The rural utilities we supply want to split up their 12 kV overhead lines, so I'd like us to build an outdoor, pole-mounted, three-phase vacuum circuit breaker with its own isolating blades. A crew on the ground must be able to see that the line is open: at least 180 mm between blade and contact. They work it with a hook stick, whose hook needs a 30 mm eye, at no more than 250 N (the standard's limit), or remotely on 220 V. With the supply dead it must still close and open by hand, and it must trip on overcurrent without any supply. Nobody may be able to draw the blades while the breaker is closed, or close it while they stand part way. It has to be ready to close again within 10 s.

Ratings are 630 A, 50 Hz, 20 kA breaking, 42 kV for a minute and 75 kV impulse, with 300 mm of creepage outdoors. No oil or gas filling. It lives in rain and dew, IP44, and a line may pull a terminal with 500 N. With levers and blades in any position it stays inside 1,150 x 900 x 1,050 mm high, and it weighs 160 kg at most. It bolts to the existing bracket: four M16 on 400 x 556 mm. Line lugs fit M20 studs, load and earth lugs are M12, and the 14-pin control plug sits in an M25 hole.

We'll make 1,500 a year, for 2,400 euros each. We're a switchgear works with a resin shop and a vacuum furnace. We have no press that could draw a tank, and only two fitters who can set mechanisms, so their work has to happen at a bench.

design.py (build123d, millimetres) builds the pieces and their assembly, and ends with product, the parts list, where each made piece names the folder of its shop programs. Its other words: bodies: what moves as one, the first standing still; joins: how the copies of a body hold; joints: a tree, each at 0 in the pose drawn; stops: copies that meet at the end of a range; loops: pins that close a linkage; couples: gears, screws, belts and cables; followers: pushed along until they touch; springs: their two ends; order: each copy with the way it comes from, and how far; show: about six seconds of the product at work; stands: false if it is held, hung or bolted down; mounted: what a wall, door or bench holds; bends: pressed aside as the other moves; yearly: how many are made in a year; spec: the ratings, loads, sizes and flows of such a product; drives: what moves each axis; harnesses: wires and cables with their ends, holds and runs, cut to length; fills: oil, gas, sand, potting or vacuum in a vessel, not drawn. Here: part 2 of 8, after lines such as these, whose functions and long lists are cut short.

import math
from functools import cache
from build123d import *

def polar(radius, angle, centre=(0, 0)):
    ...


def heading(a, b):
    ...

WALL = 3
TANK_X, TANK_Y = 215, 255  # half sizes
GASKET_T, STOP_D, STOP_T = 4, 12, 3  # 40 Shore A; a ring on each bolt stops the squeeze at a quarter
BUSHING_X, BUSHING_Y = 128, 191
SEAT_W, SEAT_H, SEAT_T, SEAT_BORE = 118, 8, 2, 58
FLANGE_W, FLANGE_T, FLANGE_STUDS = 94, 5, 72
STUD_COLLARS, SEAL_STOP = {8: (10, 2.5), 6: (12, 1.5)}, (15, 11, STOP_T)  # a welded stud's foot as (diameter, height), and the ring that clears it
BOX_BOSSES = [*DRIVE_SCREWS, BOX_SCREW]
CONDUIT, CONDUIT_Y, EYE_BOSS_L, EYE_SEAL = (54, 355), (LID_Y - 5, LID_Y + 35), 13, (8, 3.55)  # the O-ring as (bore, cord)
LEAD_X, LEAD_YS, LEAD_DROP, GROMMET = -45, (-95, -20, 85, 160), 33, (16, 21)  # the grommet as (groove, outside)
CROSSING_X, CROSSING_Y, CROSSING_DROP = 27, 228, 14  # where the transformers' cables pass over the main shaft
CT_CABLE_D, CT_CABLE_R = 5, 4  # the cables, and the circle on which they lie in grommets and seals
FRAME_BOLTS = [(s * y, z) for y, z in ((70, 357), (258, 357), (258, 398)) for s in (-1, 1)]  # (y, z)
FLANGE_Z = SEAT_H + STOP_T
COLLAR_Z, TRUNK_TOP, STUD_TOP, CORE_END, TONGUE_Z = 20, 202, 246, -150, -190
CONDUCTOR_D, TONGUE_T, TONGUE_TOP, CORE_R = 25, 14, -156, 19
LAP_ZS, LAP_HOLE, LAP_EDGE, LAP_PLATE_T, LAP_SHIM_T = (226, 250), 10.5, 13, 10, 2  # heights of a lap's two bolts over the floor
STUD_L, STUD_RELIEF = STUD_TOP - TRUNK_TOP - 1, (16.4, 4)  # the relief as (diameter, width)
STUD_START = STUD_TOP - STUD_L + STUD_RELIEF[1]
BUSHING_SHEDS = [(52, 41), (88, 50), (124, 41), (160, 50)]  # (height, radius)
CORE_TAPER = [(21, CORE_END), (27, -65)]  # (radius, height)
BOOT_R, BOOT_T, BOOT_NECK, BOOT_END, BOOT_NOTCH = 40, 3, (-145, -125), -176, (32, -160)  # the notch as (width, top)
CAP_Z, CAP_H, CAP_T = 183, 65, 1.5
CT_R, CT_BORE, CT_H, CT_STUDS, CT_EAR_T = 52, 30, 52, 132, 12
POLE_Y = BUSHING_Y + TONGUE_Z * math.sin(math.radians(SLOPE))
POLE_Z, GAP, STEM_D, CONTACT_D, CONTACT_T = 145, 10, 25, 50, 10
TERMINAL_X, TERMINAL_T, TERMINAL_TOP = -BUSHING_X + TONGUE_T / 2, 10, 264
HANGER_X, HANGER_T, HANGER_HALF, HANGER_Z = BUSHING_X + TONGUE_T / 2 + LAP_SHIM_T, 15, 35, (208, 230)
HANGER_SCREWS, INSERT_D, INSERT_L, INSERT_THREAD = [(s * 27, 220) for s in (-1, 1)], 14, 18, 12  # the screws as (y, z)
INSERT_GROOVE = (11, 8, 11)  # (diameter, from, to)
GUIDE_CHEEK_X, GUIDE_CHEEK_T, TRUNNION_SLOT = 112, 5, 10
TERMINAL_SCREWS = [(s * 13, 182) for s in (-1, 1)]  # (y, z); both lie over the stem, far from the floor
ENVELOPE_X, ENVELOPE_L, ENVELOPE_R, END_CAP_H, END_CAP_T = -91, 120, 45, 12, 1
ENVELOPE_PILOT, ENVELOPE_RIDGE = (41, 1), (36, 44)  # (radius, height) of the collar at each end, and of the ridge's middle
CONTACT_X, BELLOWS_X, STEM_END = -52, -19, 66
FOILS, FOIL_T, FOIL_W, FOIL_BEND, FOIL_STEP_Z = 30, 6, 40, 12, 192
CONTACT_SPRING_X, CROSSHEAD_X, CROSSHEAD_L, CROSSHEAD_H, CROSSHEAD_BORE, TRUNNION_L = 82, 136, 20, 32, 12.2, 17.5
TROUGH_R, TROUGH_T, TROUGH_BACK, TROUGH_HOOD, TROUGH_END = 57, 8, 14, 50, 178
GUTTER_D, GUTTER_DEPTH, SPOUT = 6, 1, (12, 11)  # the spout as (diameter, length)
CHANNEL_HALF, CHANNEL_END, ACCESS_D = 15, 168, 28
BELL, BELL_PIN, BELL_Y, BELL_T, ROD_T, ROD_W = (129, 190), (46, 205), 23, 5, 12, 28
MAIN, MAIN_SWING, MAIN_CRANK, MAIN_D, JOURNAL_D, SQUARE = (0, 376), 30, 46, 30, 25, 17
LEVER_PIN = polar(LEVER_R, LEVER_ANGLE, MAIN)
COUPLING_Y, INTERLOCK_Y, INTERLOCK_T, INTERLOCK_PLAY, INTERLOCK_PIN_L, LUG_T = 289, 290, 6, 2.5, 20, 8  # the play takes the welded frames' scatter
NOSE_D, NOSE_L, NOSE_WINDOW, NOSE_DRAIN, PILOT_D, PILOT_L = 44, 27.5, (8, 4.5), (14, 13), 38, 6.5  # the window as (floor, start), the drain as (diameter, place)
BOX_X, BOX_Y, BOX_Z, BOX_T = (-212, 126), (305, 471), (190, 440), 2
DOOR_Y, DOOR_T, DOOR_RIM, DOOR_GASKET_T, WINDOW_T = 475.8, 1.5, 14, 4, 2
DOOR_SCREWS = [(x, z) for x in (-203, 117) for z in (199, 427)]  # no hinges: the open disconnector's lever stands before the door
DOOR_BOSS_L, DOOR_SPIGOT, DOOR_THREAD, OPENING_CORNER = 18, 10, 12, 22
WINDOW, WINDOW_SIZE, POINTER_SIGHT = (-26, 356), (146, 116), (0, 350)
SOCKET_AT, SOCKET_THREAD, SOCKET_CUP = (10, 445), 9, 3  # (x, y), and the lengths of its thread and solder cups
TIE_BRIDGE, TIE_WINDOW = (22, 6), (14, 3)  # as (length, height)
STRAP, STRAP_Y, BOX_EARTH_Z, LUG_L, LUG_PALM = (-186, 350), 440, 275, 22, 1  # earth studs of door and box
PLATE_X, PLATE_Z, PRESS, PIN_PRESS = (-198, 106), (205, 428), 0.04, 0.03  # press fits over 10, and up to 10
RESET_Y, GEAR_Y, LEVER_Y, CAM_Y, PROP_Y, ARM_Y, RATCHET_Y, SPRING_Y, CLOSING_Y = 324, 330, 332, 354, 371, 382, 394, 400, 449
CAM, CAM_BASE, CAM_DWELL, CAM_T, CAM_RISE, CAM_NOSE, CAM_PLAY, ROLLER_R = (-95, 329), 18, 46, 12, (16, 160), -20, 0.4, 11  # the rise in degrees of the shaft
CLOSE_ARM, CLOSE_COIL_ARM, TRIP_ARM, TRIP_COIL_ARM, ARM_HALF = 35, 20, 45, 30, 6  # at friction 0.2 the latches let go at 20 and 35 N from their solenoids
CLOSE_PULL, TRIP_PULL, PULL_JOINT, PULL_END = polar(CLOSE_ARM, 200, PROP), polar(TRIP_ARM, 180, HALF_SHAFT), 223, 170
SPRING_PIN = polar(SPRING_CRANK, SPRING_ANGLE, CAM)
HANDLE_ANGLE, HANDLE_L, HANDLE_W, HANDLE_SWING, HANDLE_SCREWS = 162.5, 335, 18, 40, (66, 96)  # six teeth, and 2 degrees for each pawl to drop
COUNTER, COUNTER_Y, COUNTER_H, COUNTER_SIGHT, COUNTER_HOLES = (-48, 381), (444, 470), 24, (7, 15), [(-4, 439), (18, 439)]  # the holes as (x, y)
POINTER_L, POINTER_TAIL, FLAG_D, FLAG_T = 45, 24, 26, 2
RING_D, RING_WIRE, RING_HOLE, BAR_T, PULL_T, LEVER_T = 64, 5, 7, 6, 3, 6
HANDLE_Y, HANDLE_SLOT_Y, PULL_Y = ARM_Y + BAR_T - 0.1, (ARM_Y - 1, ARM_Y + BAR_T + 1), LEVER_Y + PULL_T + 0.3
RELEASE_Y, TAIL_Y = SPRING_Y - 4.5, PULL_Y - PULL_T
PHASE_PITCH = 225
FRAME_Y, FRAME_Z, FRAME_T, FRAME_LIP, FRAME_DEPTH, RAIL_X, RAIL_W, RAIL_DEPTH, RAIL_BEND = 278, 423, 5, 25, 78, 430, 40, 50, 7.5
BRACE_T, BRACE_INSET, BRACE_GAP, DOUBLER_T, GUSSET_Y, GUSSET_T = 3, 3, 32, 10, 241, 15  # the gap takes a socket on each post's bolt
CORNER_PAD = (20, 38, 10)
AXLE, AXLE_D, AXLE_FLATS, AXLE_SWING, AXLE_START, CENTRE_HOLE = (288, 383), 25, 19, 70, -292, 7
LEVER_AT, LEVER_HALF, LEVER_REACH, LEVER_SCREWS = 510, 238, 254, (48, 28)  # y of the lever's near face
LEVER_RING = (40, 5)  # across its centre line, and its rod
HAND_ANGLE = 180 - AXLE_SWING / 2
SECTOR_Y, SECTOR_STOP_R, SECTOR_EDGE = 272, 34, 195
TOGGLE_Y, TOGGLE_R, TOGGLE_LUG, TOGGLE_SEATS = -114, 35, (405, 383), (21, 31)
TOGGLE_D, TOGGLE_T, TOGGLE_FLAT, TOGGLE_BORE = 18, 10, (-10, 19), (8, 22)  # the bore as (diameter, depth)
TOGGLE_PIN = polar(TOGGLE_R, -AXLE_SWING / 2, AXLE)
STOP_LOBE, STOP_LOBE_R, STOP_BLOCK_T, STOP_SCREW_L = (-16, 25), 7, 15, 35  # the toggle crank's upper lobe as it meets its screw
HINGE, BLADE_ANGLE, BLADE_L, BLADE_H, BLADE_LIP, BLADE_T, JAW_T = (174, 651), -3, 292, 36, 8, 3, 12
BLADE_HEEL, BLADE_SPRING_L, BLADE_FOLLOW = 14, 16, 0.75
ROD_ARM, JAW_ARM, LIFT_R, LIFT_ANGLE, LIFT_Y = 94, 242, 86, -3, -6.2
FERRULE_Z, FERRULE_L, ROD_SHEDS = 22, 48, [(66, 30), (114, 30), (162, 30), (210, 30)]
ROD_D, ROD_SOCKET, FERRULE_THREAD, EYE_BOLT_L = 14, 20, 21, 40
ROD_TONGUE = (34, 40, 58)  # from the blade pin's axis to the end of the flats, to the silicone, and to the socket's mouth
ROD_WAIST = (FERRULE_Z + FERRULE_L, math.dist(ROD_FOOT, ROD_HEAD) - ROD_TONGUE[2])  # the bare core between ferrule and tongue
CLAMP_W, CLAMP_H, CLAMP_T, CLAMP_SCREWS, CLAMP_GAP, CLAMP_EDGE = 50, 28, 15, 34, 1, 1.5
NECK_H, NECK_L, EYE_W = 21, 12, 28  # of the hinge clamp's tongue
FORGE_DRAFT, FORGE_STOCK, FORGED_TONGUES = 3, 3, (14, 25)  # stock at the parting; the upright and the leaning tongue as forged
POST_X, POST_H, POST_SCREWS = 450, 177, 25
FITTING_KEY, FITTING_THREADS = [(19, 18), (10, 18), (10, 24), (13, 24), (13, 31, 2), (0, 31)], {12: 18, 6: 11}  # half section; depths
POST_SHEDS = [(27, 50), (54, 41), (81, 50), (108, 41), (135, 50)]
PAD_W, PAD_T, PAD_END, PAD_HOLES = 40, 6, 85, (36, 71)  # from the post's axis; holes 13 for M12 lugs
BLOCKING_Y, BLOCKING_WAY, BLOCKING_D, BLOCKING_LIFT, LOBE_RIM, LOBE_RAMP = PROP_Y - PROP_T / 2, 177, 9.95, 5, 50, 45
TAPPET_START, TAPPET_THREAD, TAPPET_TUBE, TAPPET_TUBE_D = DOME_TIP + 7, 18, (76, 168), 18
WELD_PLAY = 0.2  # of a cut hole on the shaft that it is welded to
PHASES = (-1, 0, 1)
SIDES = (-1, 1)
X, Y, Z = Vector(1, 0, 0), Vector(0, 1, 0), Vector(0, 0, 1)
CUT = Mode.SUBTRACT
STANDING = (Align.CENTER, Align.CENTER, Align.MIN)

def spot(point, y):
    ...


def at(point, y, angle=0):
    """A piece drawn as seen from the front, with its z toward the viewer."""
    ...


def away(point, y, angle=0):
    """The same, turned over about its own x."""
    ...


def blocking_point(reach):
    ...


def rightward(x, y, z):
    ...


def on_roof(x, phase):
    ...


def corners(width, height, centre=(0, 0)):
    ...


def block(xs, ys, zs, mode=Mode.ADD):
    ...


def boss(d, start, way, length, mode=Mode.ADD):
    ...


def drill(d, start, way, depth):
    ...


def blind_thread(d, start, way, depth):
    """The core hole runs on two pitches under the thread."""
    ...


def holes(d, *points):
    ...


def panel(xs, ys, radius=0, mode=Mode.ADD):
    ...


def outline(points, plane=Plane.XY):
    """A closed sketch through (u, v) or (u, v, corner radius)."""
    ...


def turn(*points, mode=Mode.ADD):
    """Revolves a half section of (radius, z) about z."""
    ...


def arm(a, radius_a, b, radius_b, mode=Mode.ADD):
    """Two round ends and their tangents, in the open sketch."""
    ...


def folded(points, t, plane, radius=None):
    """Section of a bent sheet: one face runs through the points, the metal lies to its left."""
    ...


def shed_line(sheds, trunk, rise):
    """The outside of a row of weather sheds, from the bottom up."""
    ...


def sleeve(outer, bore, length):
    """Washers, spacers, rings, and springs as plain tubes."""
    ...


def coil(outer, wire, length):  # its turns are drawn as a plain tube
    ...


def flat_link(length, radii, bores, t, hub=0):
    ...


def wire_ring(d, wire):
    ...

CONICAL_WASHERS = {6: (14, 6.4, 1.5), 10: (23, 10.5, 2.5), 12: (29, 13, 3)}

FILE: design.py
@cache
def make_lead_holder(drop=LEAD_DROP):  # keeps the transformers' cables off the main shaft and the live parts
    with BuildPart() as part:
        with BuildSketch():
            Circle(12)
            panel((-12, 12), (0, drop))
            holes(GROMMET[0], (0, 0))
        extrude(amount=WALL)
    return part.part


def make_short_holder():
    return make_lead_holder(CROSSING_DROP)


@cache
def conduit_seal():
    with BuildPart() as part:
        turn((0, -12), (7.8, -12), (8.6, -10), (8.6, 0), (10, 0), (10, 2), (0, 2))
        with PolarLocations(CT_CABLE_R, 3):
            Hole(CT_CABLE_D / 2)
    return part.part


# ---------------------------------------------------------------- bushings

def lap_holes(phase):
    """As seen from a bushing; on the leaning ones too they stand plumb, one over the other."""
    return [(on_roof(0, phase).inverse() * Pos(0, phase * POLE_Y, z)).position for z in LAP_ZS]


@cache
def conductor(phase, threaded):
    """Ends in a stud M20 for the line, or in a plain shank for the hinge clamp. A knurl under that keys it in the cast core."""
    r, neck, shoulder, end = CONDUCTOR_D / 2, STUD_RELIEF[0] / 2, STUD_TOP - STUD_L, round(lap_holes(phase)[0].Z) - LAP_EDGE
    root = [(neck, shoulder), (neck, STUD_START), (10, STUD_START)] if threaded else [(10, shoulder)]
    with BuildPart() as part:
        turn((0, end), (r, end, 2), (r, shoulder), *root, (10, STUD_TOP - 2), (8, STUD_TOP), (0, STUD_TOP))
        for s in SIDES:  # flats for the pole's terminals
            block((s * TONGUE_T / 2, s * r), (-r, r), (end, TONGUE_TOP), CUT)
        for point in lap_holes(phase):
            drill(LAP_HOLE, point - X * r, X, 2 * r)
    return part.part


def make_conductor():
    return conductor(1, True)


def make_middle_conductor():
    return conductor(0, True)


def make_load_conductor():
    return conductor(1, False)


def make_middle_load_conductor():
    return conductor(0, False)


@cache
def make_bushing_core():
    r = CONDUCTOR_D / 2
    with BuildPart() as part:
        turn((r, CORE_END), (*CORE_TAPER[0], 3), CORE_TAPER[1], (27, COLLAR_Z), (CORE_R, COLLAR_Z), (CORE_R, TRUNK_TOP - 3), (r, TRUNK_TOP - 3))
        add(Pos(0, 0, FLANGE_Z) * make_bushing_flange(), mode=CUT)
    return part.part


def collar_reliefs():  # under the flange's holes, for the studs' weld collars
    with BuildPart() as part:
        with Locations(*corners(FLANGE_STUDS, FLANGE_STUDS)):
            Cone(SEAL_STOP[1] / 2, 4, 1.5, align=STANDING)
    return part.part


@cache
def make_bushing_flange():
    top = COLLAR_Z - FLANGE_Z
    with BuildPart() as part:
        with BuildSketch():
            RectangleRounded(FLANGE_W, FLANGE_W, 7)
        extrude(amount=FLANGE_T, taper=3)
        fillet(part.edges().group_by(Axis.Z)[-1], 1)
        turn((0, FLANGE_T), (35, FLANGE_T), (32, FLANGE_T + 0.5, 1.5), (30.5, top, 1), (0, top))
        turn((0, 0), (22, 0), (22.3, 3), (25.4, 3, 1), (26, top), (0, top), mode=CUT)  # this lip and its notches key the cast core
        with PolarLocations(21.5, 4, 45):
            Cone(2.5, 2.8, 3, align=STANDING, mode=CUT)
        with Locations(*corners(FLANGE_STUDS, FLANGE_STUDS)):
            Cone(4.4, 4.8, FLANGE_T, align=STANDING, mode=CUT)
        add(collar_reliefs(), mode=CUT)
    return part.part


@cache
def make_bushing_sheds():
    r = CONDUCTOR_D / 2
    with BuildPart() as part:
        turn((CORE_R, COLLAR_Z), (26, COLLAR_Z), (26, COLLAR_Z + 12, 2), (22, COLLAR_Z + 16), *shed_line(BUSHING_SHEDS, 22, 11), (22, TRUNK_TOP, 2),
             (r, TRUNK_TOP), (r, TRUNK_TOP - 3), (CORE_R, TRUNK_TOP - 3))
    return part.part


@cache
def make_lap_boot():  # hoods the bolted lap under a bushing, for 120 of air to earth
    (r, z), (wide, high) = CORE_TAPER
    low, top = [(r + (wide - r) * (level - z) / (high - z), level) for level in BOOT_NECK]
    with BuildPart() as part:
        turn(top, low, (BOOT_R - 1, z - 1, 4), (BOOT_R, BOOT_END), (BOOT_R + BOOT_T, BOOT_END, 1), (BOOT_R + BOOT_T - 1, z + BOOT_T - 2, 4 + BOOT_T),
             (top[0] + BOOT_T, low[1] + BOOT_T - 1, 2), (top[0] + BOOT_T - 0.5, top[1], 1))
        with BuildSketch(Plane.YZ):  # toward the wall liner, for the socket on the upper bolt
            panel((-BOOT_NOTCH[0] / 2, BOOT_NOTCH[0] / 2), (BOOT_END - 12, BOOT_NOTCH[1]), 8)
        extrude(amount=2 * BOOT_R, mode=CUT)
    return part.part


@cache
def make_bushing_seal():
    with BuildPart() as part:
        with BuildSketch():
            RectangleRounded(FLANGE_W, FLANGE_W, 7)
            holes(SEAT_BORE, (0, 0))
            holes(SEAL_STOP[0] + 1, *corners(FLANGE_STUDS, FLANGE_STUDS))
        extrude(amount=GASKET_T)
    return part.part


@cache
def make_terminal_cap():
    """Its lip is stretched over the bushing's trunk."""
    shoulder, lip = CAP_H - 11, 21.4
    with BuildPart() as part:
        turn((lip, 0), (26.5, 0, 1), (18.6, shoulder, 3), (12, shoulder, 1), (11.5, CAP_H, 3), (0, CAP_H), (0, CAP_H - CAP_T), (10.1, CAP_H - CAP_T, CAP_T),
             (10.4, shoulder - CAP_T), (17.3, shoulder - CAP_T, CAP_T), (24.1, 6), (lip, 4))
        with BuildSketch(Plane.XZ):  # keyhole for the line's lug
            with Locations((0, 38)):
                Circle(6)
            panel((-1.5, 1.5), (0, 38))
        extrude(amount=30, mode=CUT)
    return part.part


# ---------------------------------------------------------------- drive box

def handle_slot(x, play=0):
    """The heights that the charging handle sweeps at that place."""
    up, down = math.radians(180 - HANDLE_ANGLE), math.radians(HANDLE_ANGLE + HANDLE_SWING - 180)
    run, half = CAM[0] - x, HANDLE_W / 2 + play
    return (CAM[1] - run * math.tan(down) - half / math.cos(down), CAM[1] + run * math.tan(up) + half / math.cos(up))


GATE_X, GATE_SLOT = BOX_X[0] + BOX_T + BAR_T, handle_slot(BOX_X[0] + BOX_T)
GATE = ((ARM_Y - 15, ARM_Y + 21), (GATE_SLOT[0] - 24, GATE_SLOT[1] + 16), 4)


def make_handle_gate():  # stops the handle inside the box's wall
    with BuildPart() as part:
        with BuildSketch(Plane.YZ):
            panel(*GATE)
            panel(HANDLE_SLOT_Y, GATE_SLOT, mode=CUT)
        extrude(amount=BAR_T)
    return part.part


def make_handle_seal():  # shuts the gate's slot; the handle parts its lips
    (low, high), middle = handle_slot(GATE_X), HANDLE_Y - BAR_T / 2
    with BuildPart() as part:
        with BuildSketch():
            panel(*GATE)
            panel((HANDLE_Y - BAR_T, HANDLE_Y), (high - HANDLE_W - 1.5, high), mode=CUT)
            panel((middle - 0.4, middle + 0.4), (low - 8, high), mode=CUT)
        extrude(amount=1)
    return part.part


def make_box_back():
    with BuildPart() as part:
        with BuildSketch():
            add(outline([(BOX_X[0], BOX_Z[1]), (BOX_X[0], BOX_Z[0], 2 * BOX_T), (BOX_X[1], BOX_Z[0], 2 * BOX_T), (BOX_X[1], BOX_Z[1])]))
            holes(12, *BOX_BOSSES)
            holes(PILOT_D + 0.5, MAIN)
            holes(20.5, CONDUIT)
        extrude(amount=BOX_T)
    return part.part


def make_box_wrap():
    (left, right), (floor, top) = BOX_X, BOX_Z
    with BuildPart() as part:
        extrude(folded([(left, top), (left, floor), (right, floor), (right, top)], BOX_T, Plane.XZ.offset(-BOX_Y[1])), BOX_Y[1] - BOX_Y[0] - BOX_T)
        block((left, left + BOX_T), HANDLE_SLOT_Y, handle_slot(left, 1), CUT)
        for x, _ in (CLOSE_PULL, TRIP_PULL):
            block((x - ARM_HALF - 0.3, x + ARM_HALF + 0.3), (TAIL_Y - BAR_T - 0.3, TAIL_Y + 0.3), (floor, floor + BOX_T), CUT)
        drill(25.3, (*SOCKET_AT, floor), Z, BOX_T)  # gland hole M25
        drill(TAPPET_TUBE_D + 2 * WELD_PLAY, (right, BLOCKING_Y, blocking_point(AXLE[0] - right + BOX_T / 2)[1]), -X, BOX_T)
    return part.part


def make_box_roof():
    top = BOX_Z[1] + BOX_T
    with BuildPart() as part:
        extrude(folded([(BOX_Y[1] + 18, top), (BOX_Y[0] - 5, top), (BOX_Y[0] - 5, top - 12)], BOX_T, Plane.YZ.offset(BOX_X[0] - 4)), BOX_X[1] - BOX_X[0] + 8)
    return part.part


DOOR_X, DOOR_Z = (BOX_X[0] - 3, BOX_X[1] + 3), (BOX_Z[0] - 3, BOX_Z[1] - 0.5)


def door_rim(top, t, hole):
    (left, right), (low, high) = (PLATE_X[0] - 2, PLATE_X[1] + 2), (PLATE_Z[0] - 3, PLATE_Z[1] + 1.5)
    with BuildPart() as part:
        with BuildSketch():
            add(outline([(BOX_X[0], top), (BOX_X[0], BOX_Z[0], 2 * BOX_T), (BOX_X[1], BOX_Z[0], 2 * BOX_T), (BOX_X[1], top)]))
            add(outline([(left, high, OPENING_CORNER), (left, low, OPENING_CORNER), (right, low, 2), (right, high, 2)]), mode=CUT)
            holes(hole, *DOOR_SCREWS)
        extrude(amount=t)
    return part.part


def make_door_frame():
    return door_rim(BOX_Z[1], BOX_T, DOOR_SPIGOT + WELD_PLAY)


def make_door_gasket():  # the door squeezes it by 30 %
    return door_rim(DOOR_Z[1] - 1, DOOR_GASKET_T, DOOR_SPIGOT - 0.5)


def make_door():  # its four folded edges keep it flat on the gasket
    (left, right), (low, high), face, bend = DOOR_X, DOOR_Z, DOOR_Y + DOOR_T, 2 * DOOR_T + 1
    sides = [(right, face - DOOR_RIM), (right, face), (left, face), (left, face - DOOR_RIM)]
    ends = [(face - DOOR_RIM, low), (face, low), (face, high - DOOR_T), (face + 10, high - DOOR_T)]
    with BuildPart() as part:
        extrude(folded(sides, DOOR_T, Plane.XY.offset(low + bend)), high - low - 2 * bend)
        extrude(folded(ends, DOOR_T, Plane.YZ.offset(left + bend)), right - left - 2 * bend)
        with BuildSketch(Plane.XZ.offset(-face)):
            with Locations(POINTER_SIGHT):
                RectangleRounded(70, 60, 8)
            with Locations((COUNTER[0] + COUNTER_SIGHT[0], COUNTER[1] + COUNTER_SIGHT[1])):
                RectangleRounded(28, 12, 2)
            with Locations(SPRING_PIN):
                Circle(FLAG_D / 2 - 1)
            with Locations(*DOOR_SCREWS):
                Circle(3.5)
        extrude(amount=DOOR_T, mode=CUT)
    return part.part


def make_window():
    with BuildPart() as part:
        with BuildSketch():
            RectangleRounded(*WINDOW_SIZE, 10)
        extrude(amount=WINDOW_T)
    return part.part


@cache
def make_tie_bridge():  # welded by its feet; a cable tie passes under it
    (width, height), (span, gap) = TIE_BRIDGE, TIE_WINDOW
    half = [(span / 2, gap, 1), (span / 2, 0), (width / 2, 0), (width / 2, height, 2)]
    with BuildPart() as part:
        extrude(outline(half + [(-u, *rest) for u, *rest in half[::-1]]), WALL)
    return part.part


@cache
def ring_lug():
    with BuildPart() as part:
        with BuildSketch():
            arm((0, 0), 5.5, (LUG_L - 9, 0), 2.5)
            holes(6.4, (0, 0))
        extrude(amount=LUG_PALM)
        boss(5.5, (LUG_L, 0, 3), -X, 10)
    return part.part


@cache
def make_door_boss():  # its spigot passes frame and gasket, and stops the door
    spigot = DOOR_Y - BOX_Y[1]
    with BuildPart() as part:
        turn((0, -DOOR_BOSS_L), (6, -DOOR_BOSS_L, 1), (6, -spigot), (DOOR_SPIGOT / 2, -spigot), (DOOR_SPIGOT / 2, 0), (0, 0))
        blind_thread(6, (0, 0, 0), -Z, DOOR_THREAD)
    return part.part


def make_charging_handle():
    with BuildPart() as part:
        with BuildSketch():
            arm((HANDLE_SCREWS[0] - 2, 0), HANDLE_W / 2, (HANDLE_L, 0), HANDLE_W / 2)
            holes(6.2, *[(r, 0) for r in HANDLE_SCREWS])
            holes(RING_HOLE, (HANDLE_L, 0))
        extrude(amount=BAR_T)
    return part.part


@cache
def make_pull_ring():
    return wire_ring(RING_D, RING_WIRE)


# ---------------------------------------------------------------- disconnector

SECTOR_SHADOW = math.degrees(math.asin(6.5 / SECTOR_STOP_R))
SECTOR_END = 290
SECTOR_STOPS = [polar(SECTOR_STOP_R, a, AXLE) for a in (SECTOR_EDGE - SECTOR_SHADOW, SECTOR_END + AXLE_SWING + SECTOR_SHADOW)]
HUB_D, HUB_L, HUB_SPIGOT, HUB_PIN, CRANK_R, CRANK_T = 35, 16, 30, 8, 21, 6
HUBS = [*[at(AXLE, p * PHASE_PITCH + LIFT_Y - CRANK_T, LIFT_ANGLE) for p in PHASES], away(AXLE, TOGGLE_Y, -AXLE_SWING / 2),
        at(AXLE, SECTOR_Y - CRANK_T), at(AXLE, LEVER_AT - CRANK_T, HAND_ANGLE), at(AXLE, BLOCKING_Y - CRANK_T / 2)]  # their shoulders
HUB_PINS = [hub * Pos(0, 0, HUB_PIN) * Rot(90, 0, 0) for hub in HUBS]
RING_GROOVE, RING_YS = (23.9, 1.3), (-FRAME_Y - 4.5, -FRAME_Y + 5.2)  # DIN 471 rings, on both sides of the near bush
AXLE_END, AXLE_PLAY, AXLE_FLAT_YS = LEVER_AT - 1, 0.1, (INTERLOCK_Y - 3, INTERLOCK_Y + INTERLOCK_T + 3)
AXLE_FLAT_ANGLES = [heading(LEVER_PIN, AXLE) - swing for swing in (0, AXLE_SWING)]  # a pair for the shut blades, a pair for the open ones


def flanged_bush(bore, outer, flange, length, t=3):
    r, seat = bore / 2, (outer + PRESS) / 2
    with BuildPart() as part:
        turn((r, -length), (seat - 0.3, -length), (seat, 0.8 - length), (seat, 0), (flange / 2, 0), (flange / 2, t), (r, t))
    return part.part


@cache
def make_shaft_bush():  # of operating shaft and output shaft
    return flanged_bush(AXLE_D, 30, 35, FRAME_T)


def frame_end(side, stops):
    line = [(0, FRAME_Z - FRAME_DEPTH), (0, FRAME_Z), (-side * FRAME_LIP, FRAME_Z)]
    low = FRAME_Z - FRAME_DEPTH
    with BuildPart() as part:
        extrude(folded(line[::side], FRAME_T, Plane.YZ.offset(TANK_X)), RAIL_X - TANK_X)
        extrude(outline([(TANK_X + FRAME_T, low), (RAIL_X, low), (RAIL_X, FRAME_Z - RAIL_DEPTH)], Plane.XZ), FRAME_T, both=True, mode=CUT)
        drill(30, spot(AXLE, 0), -side * Y, FRAME_T)
        for point in stops:
            drill(8.4, spot(point, 0), -side * Y, FRAME_T)
    return part.part


def make_near_frame_end():
    return frame_end(-1, [])


def make_far_frame_end():
    return frame_end(1, SECTOR_STOPS)


def make_inner_rail():
    half = FRAME_Y - FRAME_T
    with BuildPart() as part:
        extrude(folded([(FRAME_LIP, FRAME_Z), (0, FRAME_Z), (0, FRAME_Z - FRAME_DEPTH)], FRAME_T, Plane.XZ, RAIL_BEND), half, both=True)
        for s in SIDES:
            block((0, FRAME_LIP), (s * (FRAME_Y - FRAME_LIP), s * half), (FRAME_Z - 3 * FRAME_T, FRAME_Z), CUT)
        for y, z in FRAME_BOLTS:
            drill(9, (0, y, z), X, FRAME_T)
    return part.part


STOP_SCREW_Y, STOP_SCREW_ZS = TOGGLE_Y - LUG_T / 2, [AXLE[1] + s * STOP_LOBE[1] for s in SIDES]


def make_stop_block():  # fills the inner rail's angle
    low, top = FRAME_Z - FRAME_DEPTH + 3, FRAME_Z - FRAME_T
    with BuildPart() as part:
        extrude(outline([(FRAME_T, low), (FRAME_LIP, low, 2), (FRAME_LIP, top), (FRAME_T, top, RAIL_BEND + 0.5)]), STOP_BLOCK_T)
        for z in STOP_SCREW_ZS:
            drill(8, (FRAME_LIP, z, STOP_BLOCK_T / 2), -X, FRAME_LIP)
    return part.part


def make_outer_rail():  # rolled angle 50 x 40 x 5
    with BuildPart() as part:
        with BuildSketch(Plane.XZ):
            panel((0, RAIL_W), (-FRAME_T, 0))
            panel((0, FRAME_T), (-RAIL_DEPTH, 0))
        extrude(amount=FRAME_Y, both=True)
        for p in PHASES:
            drill(13, (POST_X - RAIL_X, p * PHASE_PITCH, 0), -Z, FRAME_T)
    return part.part


def make_rail_doubler():  # backs the rail's flange under the posts
    with BuildPart() as part:
        with BuildSketch():
            panel((FRAME_T, RAIL_W - BRACE_INSET), (-GUSSET_Y, GUSSET_Y))
            holes(14, *[(POST_X - RAIL_X, p * PHASE_PITCH) for p in PHASES])
        extrude(amount=DOUBLER_T)
    return part.part


@cache
def make_rail_brace():  # boxes the outer rail between the posts, so that the lines' pull can't twist it
    side, floor = RAIL_W - BRACE_INSET, BRACE_INSET - RAIL_DEPTH
    with BuildPart() as part:
        extrude(folded([(FRAME_T, floor), (side, floor), (side, -FRAME_T - DOUBLER_T)], BRACE_T, Plane.XZ, 1.5 * BRACE_T), (PHASE_PITCH - BRACE_GAP) / 2, both=True)
    return part.part


@cache
def make_rail_gusset():
    side, floor, snipe, nose = RAIL_W - 1, 1 - RAIL_DEPTH, 6, 5
    with BuildPart() as part:
        extrude(outline([(FRAME_T, floor), (FRAME_T + nose, floor), (side, -FRAME_T - nose), (side, -FRAME_T),
                         (FRAME_T + snipe, -FRAME_T), (FRAME_T, -FRAME_T - snipe)]), GUSSET_T)
    return part.part


@cache
def make_corner_pad():  # carries the rail's twist from a gusset into the frame's end
    with BuildPart() as part:
        Box(*CORNER_PAD, align=Align.MIN)
    return part.part


def make_toggle_lug():
    reach = RAIL_X - TOGGLE_LUG[0]
    with BuildPart() as part:
        with BuildSketch():
            Circle(13)
            panel((0, reach), (-10, 13))
            holes(10, (0, 0))
        extrude(amount=LUG_T)
    return part.part


def make_operating_shaft():
    """Lies along y, in its place."""
    with BuildPart() as part:
        with Locations(away((0, 0), AXLE_START, 120)):
            Cylinder((AXLE_D - AXLE_PLAY) / 2, AXLE_END - AXLE_START, align=STANDING)
        chamfer(part.edges().filter_by(GeomType.CIRCLE), 1.5)
        with Locations(away((0, 0), AXLE_START), at((0, 0), AXLE_END)):  # centre holes of 60 degrees
            Cone(CENTRE_HOLE / 2, 0, CENTRE_HOLE / 2 / math.tan(math.radians(30)), align=STANDING, mode=CUT)
        with Locations(*[Pos(-AXLE[0], 0, -AXLE[1]) * pin for pin in HUB_PINS]):
            Cylinder(3, HUB_D, mode=CUT)
        with BuildSketch(Plane.XZ.offset(-AXLE_FLAT_YS[1])):  # flats for the interlock
            for angle in AXLE_FLAT_ANGLES:
                with PolarLocations(AXLE_FLATS / 2 + 5, 2, angle + 90):
                    Rectangle(10, AXLE_D)
        extrude(amount=AXLE_FLAT_YS[1] - AXLE_FLAT_YS[0], mode=CUT)
        with Locations(*[away((0, 0), y) for y in RING_YS]):
            add(sleeve(HUB_D, *RING_GROOVE), mode=CUT)
    return part.part


@cache
def make_crank_hub():
    """Its spigot is welded into a crank; a spring pin holds it on the operating shaft."""
    r = AXLE_D / 2
    with BuildPart() as part:
        turn((r, 2 - CRANK_T), (HUB_SPIGOT / 2, 2 - CRANK_T), (HUB_SPIGOT / 2, 0), (HUB_D / 2, 0), (HUB_D / 2, HUB_L - 1), (HUB_D / 2 - 1, HUB_L), (r, HUB_L))
        drill(6, (0, -HUB_D / 2, HUB_PIN), Y, HUB_D)
    return part.part


@cache
def make_lift_crank():
    return flat_link(LIFT_R, (CRANK_R, 12), (HUB_SPIGOT + WELD_PLAY, 10), CRANK_T)


def make_toggle_crank():
    """A lobe meets a stop screw at each end of the swing."""
    with BuildPart() as part:
        with BuildSketch():
            arm((0, 0), CRANK_R, (TOGGLE_R, 0), 11)
            for s in SIDES:
                arm((0, 0), CRANK_R - 2, polar(math.hypot(*STOP_LOBE), s * (heading((0, 0), STOP_LOBE) - AXLE_SWING / 2)), STOP_LOBE_R)
            holes(HUB_SPIGOT + WELD_PLAY, (0, 0))
            holes(10, (TOGGLE_R, 0))
        extrude(amount=LUG_T)
    return part.part


def make_stop_sector():
    with BuildPart() as part:
        with BuildSketch() as sketch:
            Circle(56)
            add(outline([(0, 0), polar(90, SECTOR_EDGE), polar(90, SECTOR_END)]), mode=Mode.INTERSECT)
            Circle(CRANK_R)
            fillet([v for v in sketch.vertices() if v.Y < -1], 3)
            holes(HUB_SPIGOT + WELD_PLAY, (0, 0))
        extrude(amount=CRANK_T)
    return part.part


def toggle_eye(length):
    """A flat eye, and a round seat for the spring at that length."""
    r = TOGGLE_D / 2
    turn((0, TOGGLE_FLAT[0]), (r, TOGGLE_FLAT[0], 2), (r, length), (0, length))
    for s in SIDES:
        block((-r, r), (s * TOGGLE_T / 2, s * r), TOGGLE_FLAT, CUT)
    drill(10, (0, -r, 0), Y, TOGGLE_D)


def make_toggle_rod():
    with BuildPart() as part:
        toggle_eye(TOGGLE_SEATS[0])
        boss(TOGGLE_BORE[0] - 0.15, (0, 0, TOGGLE_SEATS[0]), Z, 50)
        chamfer(part.edges().sort_by(Axis.Z)[-1], 0.8)
    return part.part


def make_toggle_sleeve():
    with BuildPart() as part:
        toggle_eye(TOGGLE_SEATS[1])
        drill(TOGGLE_BORE[0], (0, 0, TOGGLE_SEATS[1]), -Z, TOGGLE_BORE[1])
    return part.part


def make_toggle_spring():  # holds the blades open or shut, past centre, with 5.6 N m
    return coil(TOGGLE_D, 2.8, math.dist(TOGGLE_PIN, TOGGLE_LUG) - sum(TOGGLE_SEATS))


def make_lever_flange():
    with BuildPart() as part:
        with BuildSketch():
            RectangleRounded(64, 44, 6)
            holes(HUB_SPIGOT + WELD_PLAY, (0, 0))
            holes(6.6, *corners(*LEVER_SCREWS))
        extrude(amount=CRANK_T)
    return part.part


def make_operating_lever():
    with BuildPart() as part:
        with BuildSketch():
            half = [(40, -27), (LEVER_HALF, -15), (LEVER_HALF, 15), (40, 27)]
            add(outline(half + [(-u, -v) for u, v in half]))
            holes(sum(LEVER_RING), *[(s * LEVER_REACH, 0) for s in SIDES])  # seats of the rings
            holes(6, *corners(*LEVER_SCREWS))
        extrude(amount=BAR_T)
    return part.part


@cache
def make_lever_ring():
    return wire_ring(*LEVER_RING)


@cache
def make_post_fitting():
    with BuildPart() as part:
        turn((0, 0), (20, 0, 1), (20, 4), (19, 4), *FITTING_KEY)  # its knurled head is cast into the core
        blind_thread(12, (0, 0, 0), Z, FITTING_THREADS[12])
        for s in SIDES:
            blind_thread(6, (0, s * POST_SCREWS / 2, 0), Z, FITTING_THREADS[6])
    return part.part


@cache
def make_post_core():
    with BuildPart() as part:
        turn(*FITTING_KEY[::-1], *[(p[0], POST_H - p[1], *p[2:]) for p in FITTING_KEY])
    return part.part


@cache
def make_post_sheds():
    with BuildPart() as part:
        turn((19, 4), (23, 4), *shed_line(POST_SHEDS, 23, 10), (23, POST_H - 4, 1.5), (19, POST_H - 4))
    return part.part


JAW_X = (-18, 14)
JAW_SECTION = [(s * y, z) for s in SIDES for y, z in [(JAW_T / 2, 0), (JAW_T / 2, 42), (JAW_T / 2 - 3, 50)][::s]]  # with a lead-in

@cache
def make_terminal_pad():
    with BuildPart() as part:
        with BuildSketch():
            panel((-24, PAD_END), (-PAD_W / 2, PAD_W / 2), 3)
            holes(13, *[(x, 0) for x in PAD_HOLES])  # lug M12
            holes(6.6, *[(0, s * POST_SCREWS / 2) for s in SIDES])
            panel((JAW_X[0] - 0.05, JAW_X[1] + 0.05), (-JAW_T / 2 - 0.05, JAW_T / 2 + 0.05), mode=CUT)  # the jaw is brazed in
        extrude(amount=PAD_T)
    return part.part


@cache
def make_jaw():
    with BuildPart() as part:
        extrude(outline(JAW_SECTION, Plane.YZ.offset(JAW_X[0])), JAW_X[1] - JAW_X[0])
    return part.part


BLADE_HALF = [(BLADE_H / 2, 0, 2), (BLADE_H / 2, BLADE_LIP, 1), (BLADE_H / 2 - BLADE_T, BLADE_LIP, 0.5), (BLADE_H / 2 - BLADE_T, BLADE_T, 1)]
BLADE_SECTION = [(s * y, *rest) for s in SIDES for y, *rest in BLADE_HALF[::s]]


@cache
def make_blade():
    with BuildPart() as part:
        extrude(outline(BLADE_SECTION, Plane.YZ.offset(-BLADE_HEEL)), BLADE_HEEL + BLADE_L)
        with Locations((0, 0), (ROD_ARM, 0), (JAW_ARM, 0)):
            Hole(5.1)
    return part.part


@cache
def make_blade_spring():  # presses both blades on with 190 N; with greased contacts the lever then takes 240 N
    return coil(19, 2.5, BLADE_SPRING_L)


@cache
def make_blade_spacer():  # keeps the open blades apart, and lets each follow the jaw's wear
    return sleeve(16, 10.2, JAW_T - 2 * BLADE_FOLLOW)


@cache
def make_jaw_cover():
    """About the jaw bolt, along the blade."""
    start, end, half, top, skirt = -16, 58, 21, BLADE_H / 2, -23
    grip = JAW_T / 2 + BLADE_LIP
    with BuildPart() as part:
        block((start, end), (-half, half), (skirt, top + 3))
        fillet([e for e in part.edges() if e.center().Z > skirt + 1 and e.center().X > start + 1], 3)
        block((start, start + 5), (-half + 3, half - 3), (top, top + 6))  # drip lip
        block((start, end - 3), (3 - half, half - 3), (skirt, top), CUT)
        with BuildSketch(Plane.XZ):
            panel((start - 12, 14), (skirt - 12, 11), 10)
        extrude(amount=half, both=True, mode=CUT)
        for s in SIDES:  # ribs that snap under the blades' lips
            hook = [(half - 3, top), (grip, top), (grip, top - BLADE_T), (grip - 1.5, top - BLADE_T), (half - 3, top - 12)]
            extrude(outline([(s * y, z) for y, z in hook], Plane.YZ.offset(16)), 30)
    return part.part


def clamp_place(phase):
    """On the stud's shoulder."""
    return on_roof(BUSHING_X, phase) * Pos(0, 0, TRUNK_TOP + 1 + CLAMP_H / 2)


def clamp_half(side, hole):
    with BuildPart() as part:
        block((side * CLAMP_GAP / 2, side * CLAMP_T), (-CLAMP_W / 2, CLAMP_W / 2), (-CLAMP_H / 2, CLAMP_H / 2))
        chamfer(part.edges().filter_by(Axis.Z).group_by(Axis.X)[-(side > 0)], CLAMP_EDGE)
        Hole(10)
        for s in SIDES:
            drill(hole, (0, s * CLAMP_SCREWS / 2, 0), side * X, CLAMP_T)
    return part.part


def hinge_place(phase):
    """The blades' hinge, as seen from its clamp."""
    return clamp_place(phase).inverse() * at(HINGE, phase * PHASE_PITCH)


def clamp_forging(phase):
    """Parts at y = 0; the near and the far clamp are milled from the same forging."""
    reach, _, rise = hinge_place(phase).position
    sides = [[(CLAMP_T, s * NECK_H / 2), (CLAMP_T + NECK_L, s * NECK_H / 2, 7),
              (reach - 3, rise + s * EYE_W / 2, 8), (reach + EYE_W / 2, rise + s * EYE_W / 2, 8)] for s in SIDES]
    back = CLAMP_T + FORGE_STOCK
    with BuildPart() as part:
        with BuildSketch(Plane.XZ):
            panel((-FORGE_STOCK, back), (-CLAMP_H / 2 - FORGE_STOCK, CLAMP_H / 2 + FORGE_STOCK), 3)
        extrude(amount=CLAMP_W / 2)
        extrude(outline(sides[0] + sides[1][::-1], Plane.XZ), FORGED_TONGUES[abs(phase)] / 2)
        draft(part.faces().filter_by(Plane.XZ, reverse=True), Plane.XZ, FORGE_DRAFT)
        rims = [e for level in part.faces().filter_by(Plane.XZ).sort_by(Axis.Y)[:2] for e in level.edges()]
        fillet([e for e in rims if e.center().X > back or e.center().Y < 1 - CLAMP_W / 2], 1.5)
        fillet([e for e in part.edges() if back - 1 < e.center().X < back and abs(e.center().Z) < NECK_H / 2], 3)
        mirror(about=Plane.XZ)
    return part.part


def hinge_clamp(phase):
    """The clamp leans with its bushing; the flanks of its tongue stand upright."""
    with BuildPart() as part:
        add(clamp_forging(phase))
        with Locations(hinge_place(phase)):
            Box(2 * CLAMP_W, 2 * CLAMP_W, JAW_T, mode=Mode.INTERSECT)
            Hole(5.1)
        split(bisect_by=Plane.YZ.offset(CLAMP_T))
        for s in SIDES:
            block((0, CLAMP_T + FORGE_STOCK + 1), (-CLAMP_W, CLAMP_W), (s * CLAMP_H / 2, s * CLAMP_H), CUT)
        add(clamp_half(1, 6))
    return part.part


def make_near_hinge_clamp():
    return hinge_clamp(-1)


def make_middle_hinge_clamp():
    return hinge_clamp(0)


def make_far_hinge_clamp():
    return hinge_clamp(1)


@cache
def make_clamp_cap():
    return clamp_half(-1, 6.6)


@cache
def make_rod_ferrule():
    with BuildPart() as part:
        Cylinder(10, FERRULE_L, align=STANDING)
        blind_thread(10, (0, 0, 0), Z, FERRULE_THREAD)
        drill(ROD_D, (0, 0, FERRULE_L), -Z, ROD_SOCKET)
    return part.part


@cache
def make_rod_tongue():
    """Its flats run between the blades, so that its live socket ends 183 from the open jaw."""
    r, (neck, _, end) = 10, ROD_TONGUE
    with BuildPart() as part:
        turn((0, -r), (r, -r, 4), (r, end), (0, end))
        for s in SIDES:
            block((-r, r), (s * 5.85, s * r), (-r, neck), CUT)
        drill(10, (0, -r, 0), Y, 2 * r)
        drill(ROD_D, (0, 0, end), -Z, ROD_SOCKET)
    return part.part


@cache
def make_rod_core():
    start, end = ROD_WAIST[0] - ROD_SOCKET, ROD_WAIST[1] + ROD_SOCKET
    with BuildPart() as part:
        boss(ROD_D, (0, 0, start), Z, end - start)
    return part.part


@cache
def make_rod_sheds():
    low, high, waist = FERRULE_Z + 6, ROD_WAIST[1] + ROD_TONGUE[2] - ROD_TONGUE[1], ROD_WAIST
    with BuildPart() as part:
        turn((10, low), (14, low), *shed_line(ROD_SHEDS, 14, 10), (14, high, 1), (10, high), (10, waist[1]), (7, waist[1]), (7, waist[0]), (10, waist[0]))
    return part.part


# ---------------------------------------------------------------- current transformers, hanging from z = 0

CT_WINDING, CT_CORE = (CT_BORE + 3, CT_R - 3, 4), (CT_BORE + 5.5, CT_R - 5.5, 7)  # inner radius, outer radius, cover at each end
CT_LEAD_ANGLE, CT_LEAD_Z = 40, -36


def ct_ring(inner, outer, cover, mode=Mode.ADD):
    turn((inner, -cover), (outer, -cover), (outer, cover - CT_H), (inner, cover - CT_H), mode=mode)


@cache
def make_transformer_core():
    with BuildPart() as part:
        ct_ring(*CT_CORE)
    return part.part


@cache
def make_transformer_winding():  # 600 turns: 600 / 1 A; the core is bonded to its earthed end
    with BuildPart() as part:
        ct_ring(*CT_WINDING)
        ct_ring(*CT_CORE, CUT)
        with Locations(Rot(0, 0, CT_LEAD_ANGLE)):
            block((CT_CORE[1] - 1, CT_R), (-1.5, 1.5), (CT_LEAD_Z - 7, CT_LEAD_Z + 7), CUT)  # between its two ends
    return part.part


@cache
def make_transformer_casing():
    with BuildPart() as part:
        with BuildSketch():
            for s in SIDES:
                arm((0, 0), CT_R - 6, (s * CT_STUDS / 2, 0), 11)
                holes(STUD_COLLARS[8][0] + 1, (s * CT_STUDS / 2, 0))
            holes(2 * CT_BORE, (0, 0))
        extrude(amount=-CT_EAR_T)
        ct_ring(CT_BORE, CT_R, 0)
        ct_ring(*CT_CORE, CUT)
        add(make_transformer_winding(), mode=CUT)
        drill(6, (*polar(CT_R, CT_LEAD_ANGLE), CT_LEAD_Z), polar(-1, CT_LEAD_ANGLE), 4)
    return part.part


# ---------------------------------------------------------------- vacuum interrupter, its z along the product's x

ENVELOPE_END = ENVELOPE_X + ENVELOPE_L
GUIDE_D, STEM_FLAT, STEM_FLAT_X, BELLOWS_D = 31, 11, 15, (46, 34)
GUIDE_BORE = (STEM_D + 0.15, STEM_FLAT + 0.08)  # (diameter, flat)
SPIGOT_D, SPIGOT_L, FIXED_THREAD, MOVING_THREAD = 14, 3, 26, 21
CONTACT_SLOTS, SLOT_OFFSET, SLOT_W = 4, 16.5, 4
BELLOWS_END = ENVELOPE_END + END_CAP_H - END_CAP_T


@cache
def make_envelope(stock=0):
    """The ridge inside carries the arc shield; both ends are ground after firing, with a collar that centres the end cap."""
    r, bore, (ridge, mid), (pilot, collar) = ENVELOPE_R, ENVELOPE_R - 6, ENVELOPE_RIDGE, ENVELOPE_PILOT
    end = [(bore, -collar - stock), (pilot + stock, -collar - stock), (pilot + stock, -stock), (r - 0.5, -stock), (r, 1)]
    with BuildPart() as part:
        turn(*end, *[(u, ENVELOPE_L - z) for u, z in end[::-1]], (bore, mid + 7, 2), (ridge, mid + 4, 2), (ridge, mid - 4, 2), (bore, mid - 7, 2))
    return part.part


@cache
def make_end_cap(hole=GUIDE_D):
    """Of Kovar, which shrinks as the ceramic does."""
    r = ENVELOPE_PILOT[0] + 0.2 + END_CAP_T
    with BuildPart() as part:
        revolve(folded([(r, 0), (r, END_CAP_H), (hole / 2, END_CAP_H)], END_CAP_T, Plane.XZ, 4), Axis.Z)
    return part.part


SHIELD_T, SHIELD_PLAY, SHIELD_STEP = 1, 0.6, 2.4
SHIELD_R, SHIELD_SEAT = ENVELOPE_RIDGE[0] - SHIELD_PLAY, ENVELOPE_RIDGE[1] - 4 + SHIELD_PLAY
SHIELD_LINE = [(ENVELOPE_R - 16, 12), (SHIELD_R + SHIELD_STEP, 12), (SHIELD_R + SHIELD_STEP, SHIELD_SEAT - SHIELD_STEP),
               (SHIELD_R, SHIELD_SEAT), (SHIELD_R, 78), (SHIELD_R - 2, 84)]


@cache
def make_arc_shield():
    """Of soft copper; it passes the ridge with play, and its shoulder is brazed to the ridge's flank. Both rims turn in, away from the ceramic."""
    with BuildPart() as part:
        revolve(folded(SHIELD_LINE, SHIELD_T, Plane.XZ, 3), Axis.Z)
    return part.part


@cache
def make_fixed_stem():
    """Its spigots leave 0.05 for the braze."""
    foot, cap, back, seat, spigot = TERMINAL_X + TERMINAL_T, ENVELOPE_X - END_CAP_H, CONTACT_X - CONTACT_T, GUIDE_D / 2 - 0.05, SPIGOT_D / 2 - 0.05
    with BuildPart() as part:
        turn((0, foot), (19.5, foot, 1), (19.5, cap), (seat, cap), (seat, cap + 4), (STEM_D / 2, cap + 7), (STEM_D / 2, back), (0, back))
        boss(2 * spigot, (0, 0, back), Z, SPIGOT_L - 0.1)
        blind_thread(12, (0, 0, foot), Z, FIXED_THREAD)
    return part.part


@cache
def make_moving_stem():
    back, r = CONTACT_X + GAP + CONTACT_T, STEM_D / 2
    with BuildPart() as part:
        turn((0, back), (r + 3.5, back), (r + 3.5, BELLOWS_X - SHIELD_T), (r, BELLOWS_X - SHIELD_T), (r, STEM_END - 0.5), (r - 0.5, STEM_END), (0, STEM_END))
        boss(SPIGOT_D - 0.1, (0, 0, back), -Z, SPIGOT_L - 0.1)
        for s in SIDES:  # by these flats the guide, and a spanner of 22, keep the bellows from twisting
            block((s * STEM_FLAT, s * r), (-r, r), (STEM_FLAT_X, STEM_END), CUT)
        blind_thread(12, (0, 0, STEM_END), -Z, MOVING_THREAD)
    return part.part


@cache
def make_contact():
    """Its face at z = 0; the recess starts the arc off centre, and the slots drive it round."""
    r = CONTACT_D / 2
    with BuildPart() as part:
        turn((0, 0), (r, 0, 3), (r, CONTACT_T, 2), (0, CONTACT_T))
        drill(SPIGOT_D, (0, 0, 0), Z, 1)
        drill(SPIGOT_D, (0, 0, CONTACT_T), -Z, SPIGOT_L)
        with BuildSketch():
            with PolarLocations(SLOT_OFFSET, CONTACT_SLOTS):
                with Locations((0, r / 2)):
                    SlotCenterToCenter(r, SLOT_W, rotation=90)
        extrude(amount=CONTACT_T, mode=CUT)
    return part.part


@cache
def make_moving_contact():
    """Of the other hand, so that face to face the arms of both contacts lie over each other."""
    with BuildPart() as part:
        mirror(make_contact(), Plane.XZ)
    return part.part


@cache
def make_bellows():  # formed, 0.15 ply; its folds are drawn as a plain tube
    return sleeve(*BELLOWS_D, BELLOWS_END - BELLOWS_X)


@cache
def make_bellows_shield(hole=STEM_D + 0.1):
    """Its crown lies above z = 0."""
    with BuildPart() as part:
        revolve(folded([(27, -22), (27, SHIELD_T), (hole / 2, SHIELD_T)], SHIELD_T, Plane.XZ, 3), Axis.Z)
    return part.part


def guide_bore():
    with BuildSketch() as sketch:
        Circle(GUIDE_BORE[0] / 2)
        Rectangle(2 * GUIDE_BORE[1], GUIDE_D, mode=Mode.INTERSECT)
    return sketch.sketch


@cache
def make_stem_guide():
    """Centred in the end cap and bonded to it."""
    r = GUIDE_D / 2 - 0.05
    with BuildPart() as part:
        turn((0, -15), (r - 0.3, -15), (r, -2), (r, 0), (28, 0), (28, 3, 1), (0, 3))
        extrude(Pos(0, 0, 3) * guide_bore(), -18, taper=-0.5, mode=CUT)
    return part.part


# ---------------------------------------------------------------- pole frame and linkage

TROUGH_IN, HANGER_BACK = TROUGH_R - TROUGH_T, HANGER_X + HANGER_T
LAP_BOLTS = [(0, z) for z in LAP_ZS]


@cache
def make_trough_insert(tapped=True):
    """Its groove and knurl key it in the resin."""
    r, (root, near, far) = INSERT_D / 2, INSERT_GROOVE
    with BuildPart() as part:
        turn((0, 0), (r, 0), (r, near), (root / 2, near), (root / 2, far), (r, far), (r, INSERT_L, 3), (0, INSERT_L))
        if tapped:
            blind_thread(8, (0, 0, 0), Z, INSERT_THREAD)
    return part.part


def trough_inserts():
    return [rightward(HANGER_BACK, *p) * make_trough_insert(False) for p in HANGER_SCREWS]


@cache
def make_pole_trough():
    """Carries the pole and screens it from floor and neighbours: no metal passes its sides. It runs on past its back wall as a hood under the live screws.
    A gutter drains it at both ends. By hood, gutter or spout, the way through air from live metal to the tank's floor is over 120."""
    back, top, rim = TERMINAL_X - TROUGH_BACK, 236, 196
    start, gutter = back - TROUGH_HOOD, POLE_Z - TROUGH_IN - GUTTER_DEPTH + GUTTER_D / 2
    with BuildPart() as part:
        for r, x0, x1, mode in ((TROUGH_R, start, TROUGH_END, Mode.ADD), (TROUGH_IN, TERMINAL_X, HANGER_BACK, CUT), (TROUGH_IN, start, back, CUT)):
            with BuildSketch(Plane.YZ.offset(x0)):
                with Locations((0, POLE_Z)):
                    Circle(r)
                panel((-r, r), (POLE_Z, top))
            extrude(amount=x1 - x0, mode=mode)
        fillet([e for e in part.edges().filter_by(Plane.YZ) if e.center().X > start + 1 and e.center().Z < top - 1], 3)
        extrude(outline([(start, POLE_Z), (back - 3, rim), (80, rim, 10), (110, top), (start, top)], Plane.XZ), TROUGH_R, both=True, mode=CUT)
        for z, end in ((POLE_Z, CHANNEL_END), (LAP_ZS[0], TROUGH_END)):  # room for the wipe nut, and for the lap's bolts
            with BuildSketch(Plane.YZ.offset(HANGER_BACK)):
                arm((0, z), CHANNEL_HALF, (0, top + 1), CHANNEL_HALF)
            extrude(amount=end - HANGER_BACK, mode=CUT)
        drill(ACCESS_D, (CHANNEL_END, 0, POLE_Z), X, TROUGH_END - CHANNEL_END)  # a socket sets gap and wipe through this, once the pole is hung
        drill(30, (back, 0, POLE_Z), X, TROUGH_BACK)
        for y, z in TERMINAL_SCREWS:
            drill(9, (back, y, z), X, TROUGH_BACK)
        boss(SPOUT[0], (TROUGH_END, 0, gutter), X, SPOUT[1])
        drill(GUTTER_D, (start, 0, gutter), X, TROUGH_END + SPOUT[1] - start)
        add(trough_inserts(), mode=CUT)
    return part.part


@cache
def access_plug():
    r, depth = ACCESS_D / 2 + 0.3, TROUGH_END - CHANNEL_END
    with BuildPart() as part:
        turn((0, -depth), (r - 1, -depth), (r, 2 - depth), (r, 0), (r + 4, 0), (r + 4, 3, 2), (0, 3))
    return part.part


@cache
def make_fixed_terminal():
    with BuildPart() as part:
        with BuildSketch(Plane.YZ):
            panel((-25, 25), (107, TERMINAL_TOP), 8)
            holes(13, (0, POLE_Z))
            holes(8, *TERMINAL_SCREWS)
            holes(LAP_HOLE, *LAP_BOLTS)
        extrude(amount=TERMINAL_T)
    return part.part


@cache
def make_pole_hanger():
    half = [(HANGER_HALF, HANGER_Z[0]), (HANGER_HALF, HANGER_Z[1], 6), (12, TERMINAL_TOP, 12)]
    with BuildPart() as part:
        with BuildSketch(Plane.YZ):
            add(outline(half + [(-p[0], *p[1:]) for p in half[::-1]]))
            holes(LAP_HOLE, *LAP_BOLTS)
            holes(9, *HANGER_SCREWS)
        extrude(amount=HANGER_T)
    return part.part


@cache
def make_guide_cheek():
    """Carries the bell pivot and bears on the trough's end wall; its slot guides the crosshead, and keeps the forks' side force off the stem."""
    low, top = POLE_Z - 15, HANGER_Z[1] - 2
    with BuildPart() as part:
        with BuildSketch():
            add(outline([(HANGER_BACK, low, 4), (HANGER_BACK, top, 3), (HANGER_X, top, 6), (GUIDE_CHEEK_X, BELL[1] + 10, 12), (GUIDE_CHEEK_X, low, 4)]))
            arm((GUIDE_CHEEK_X - 1, POLE_Z), TRUNNION_SLOT / 2, (CROSSHEAD_X + 3, POLE_Z), TRUNNION_SLOT / 2, CUT)
            holes(12, BELL)
        extrude(amount=GUIDE_CHEEK_T)
    return part.part


def lap_strip(hole, t):
    with BuildPart() as part:
        with BuildSketch(Plane.YZ):
            arm(LAP_BOLTS[0], 11, LAP_BOLTS[1], 11)
            holes(hole, *LAP_BOLTS)
        extrude(amount=t)
    return part.part


@cache
def make_lap_plate():
    """The nut of a lap's two bolts; it spreads their force over the copper."""
    return lap_strip(10, LAP_PLATE_T)


@cache
def make_lap_shim():
    """Chosen from 0 to 4 thick, so that the pole meets both bushings without bending them; it carries no current."""
    return lap_strip(11, LAP_SHIM_T)


FOIL_X = BUSHING_X - TONGUE_T / 2


@cache
def make_foil_link():
    """A pack of foils, welded at both ends; its step leaves slack for the stroke."""
    with BuildPart() as part:
        line = [(STEM_END + FOIL_T, POLE_Z - 18), (STEM_END + FOIL_T, FOIL_STEP_Z), (FOIL_X, FOIL_STEP_Z), (FOIL_X, TERMINAL_TOP)]
        extrude(folded(line, FOIL_T, Plane.XZ, FOIL_BEND), FOIL_W / 2, both=True)
        drill(13, (STEM_END, 0, POLE_Z), X, FOIL_T)
        for z in LAP_ZS:
            drill(11, (FOIL_X, 0, z), -X, FOIL_T)
    return part.part


DRIVE_STUD, DRIVE_THREADS = (STEM_END - 18, STEM_END + 99), (43, 22)  # its ends, and the thread at each
CUP_FLATS, CUP_SPIGOT, CUP_X = 32, 5, STEM_END + FOIL_T + CONICAL_WASHERS[12][2]


@cache
def make_drive_stud():
    with BuildPart() as part:
        boss(12, (0, 0, DRIVE_STUD[0]), Z, DRIVE_STUD[1] - DRIVE_STUD[0])
        chamfer(part.edges().filter_by(GeomType.CIRCLE), 1.2)
    return part.part
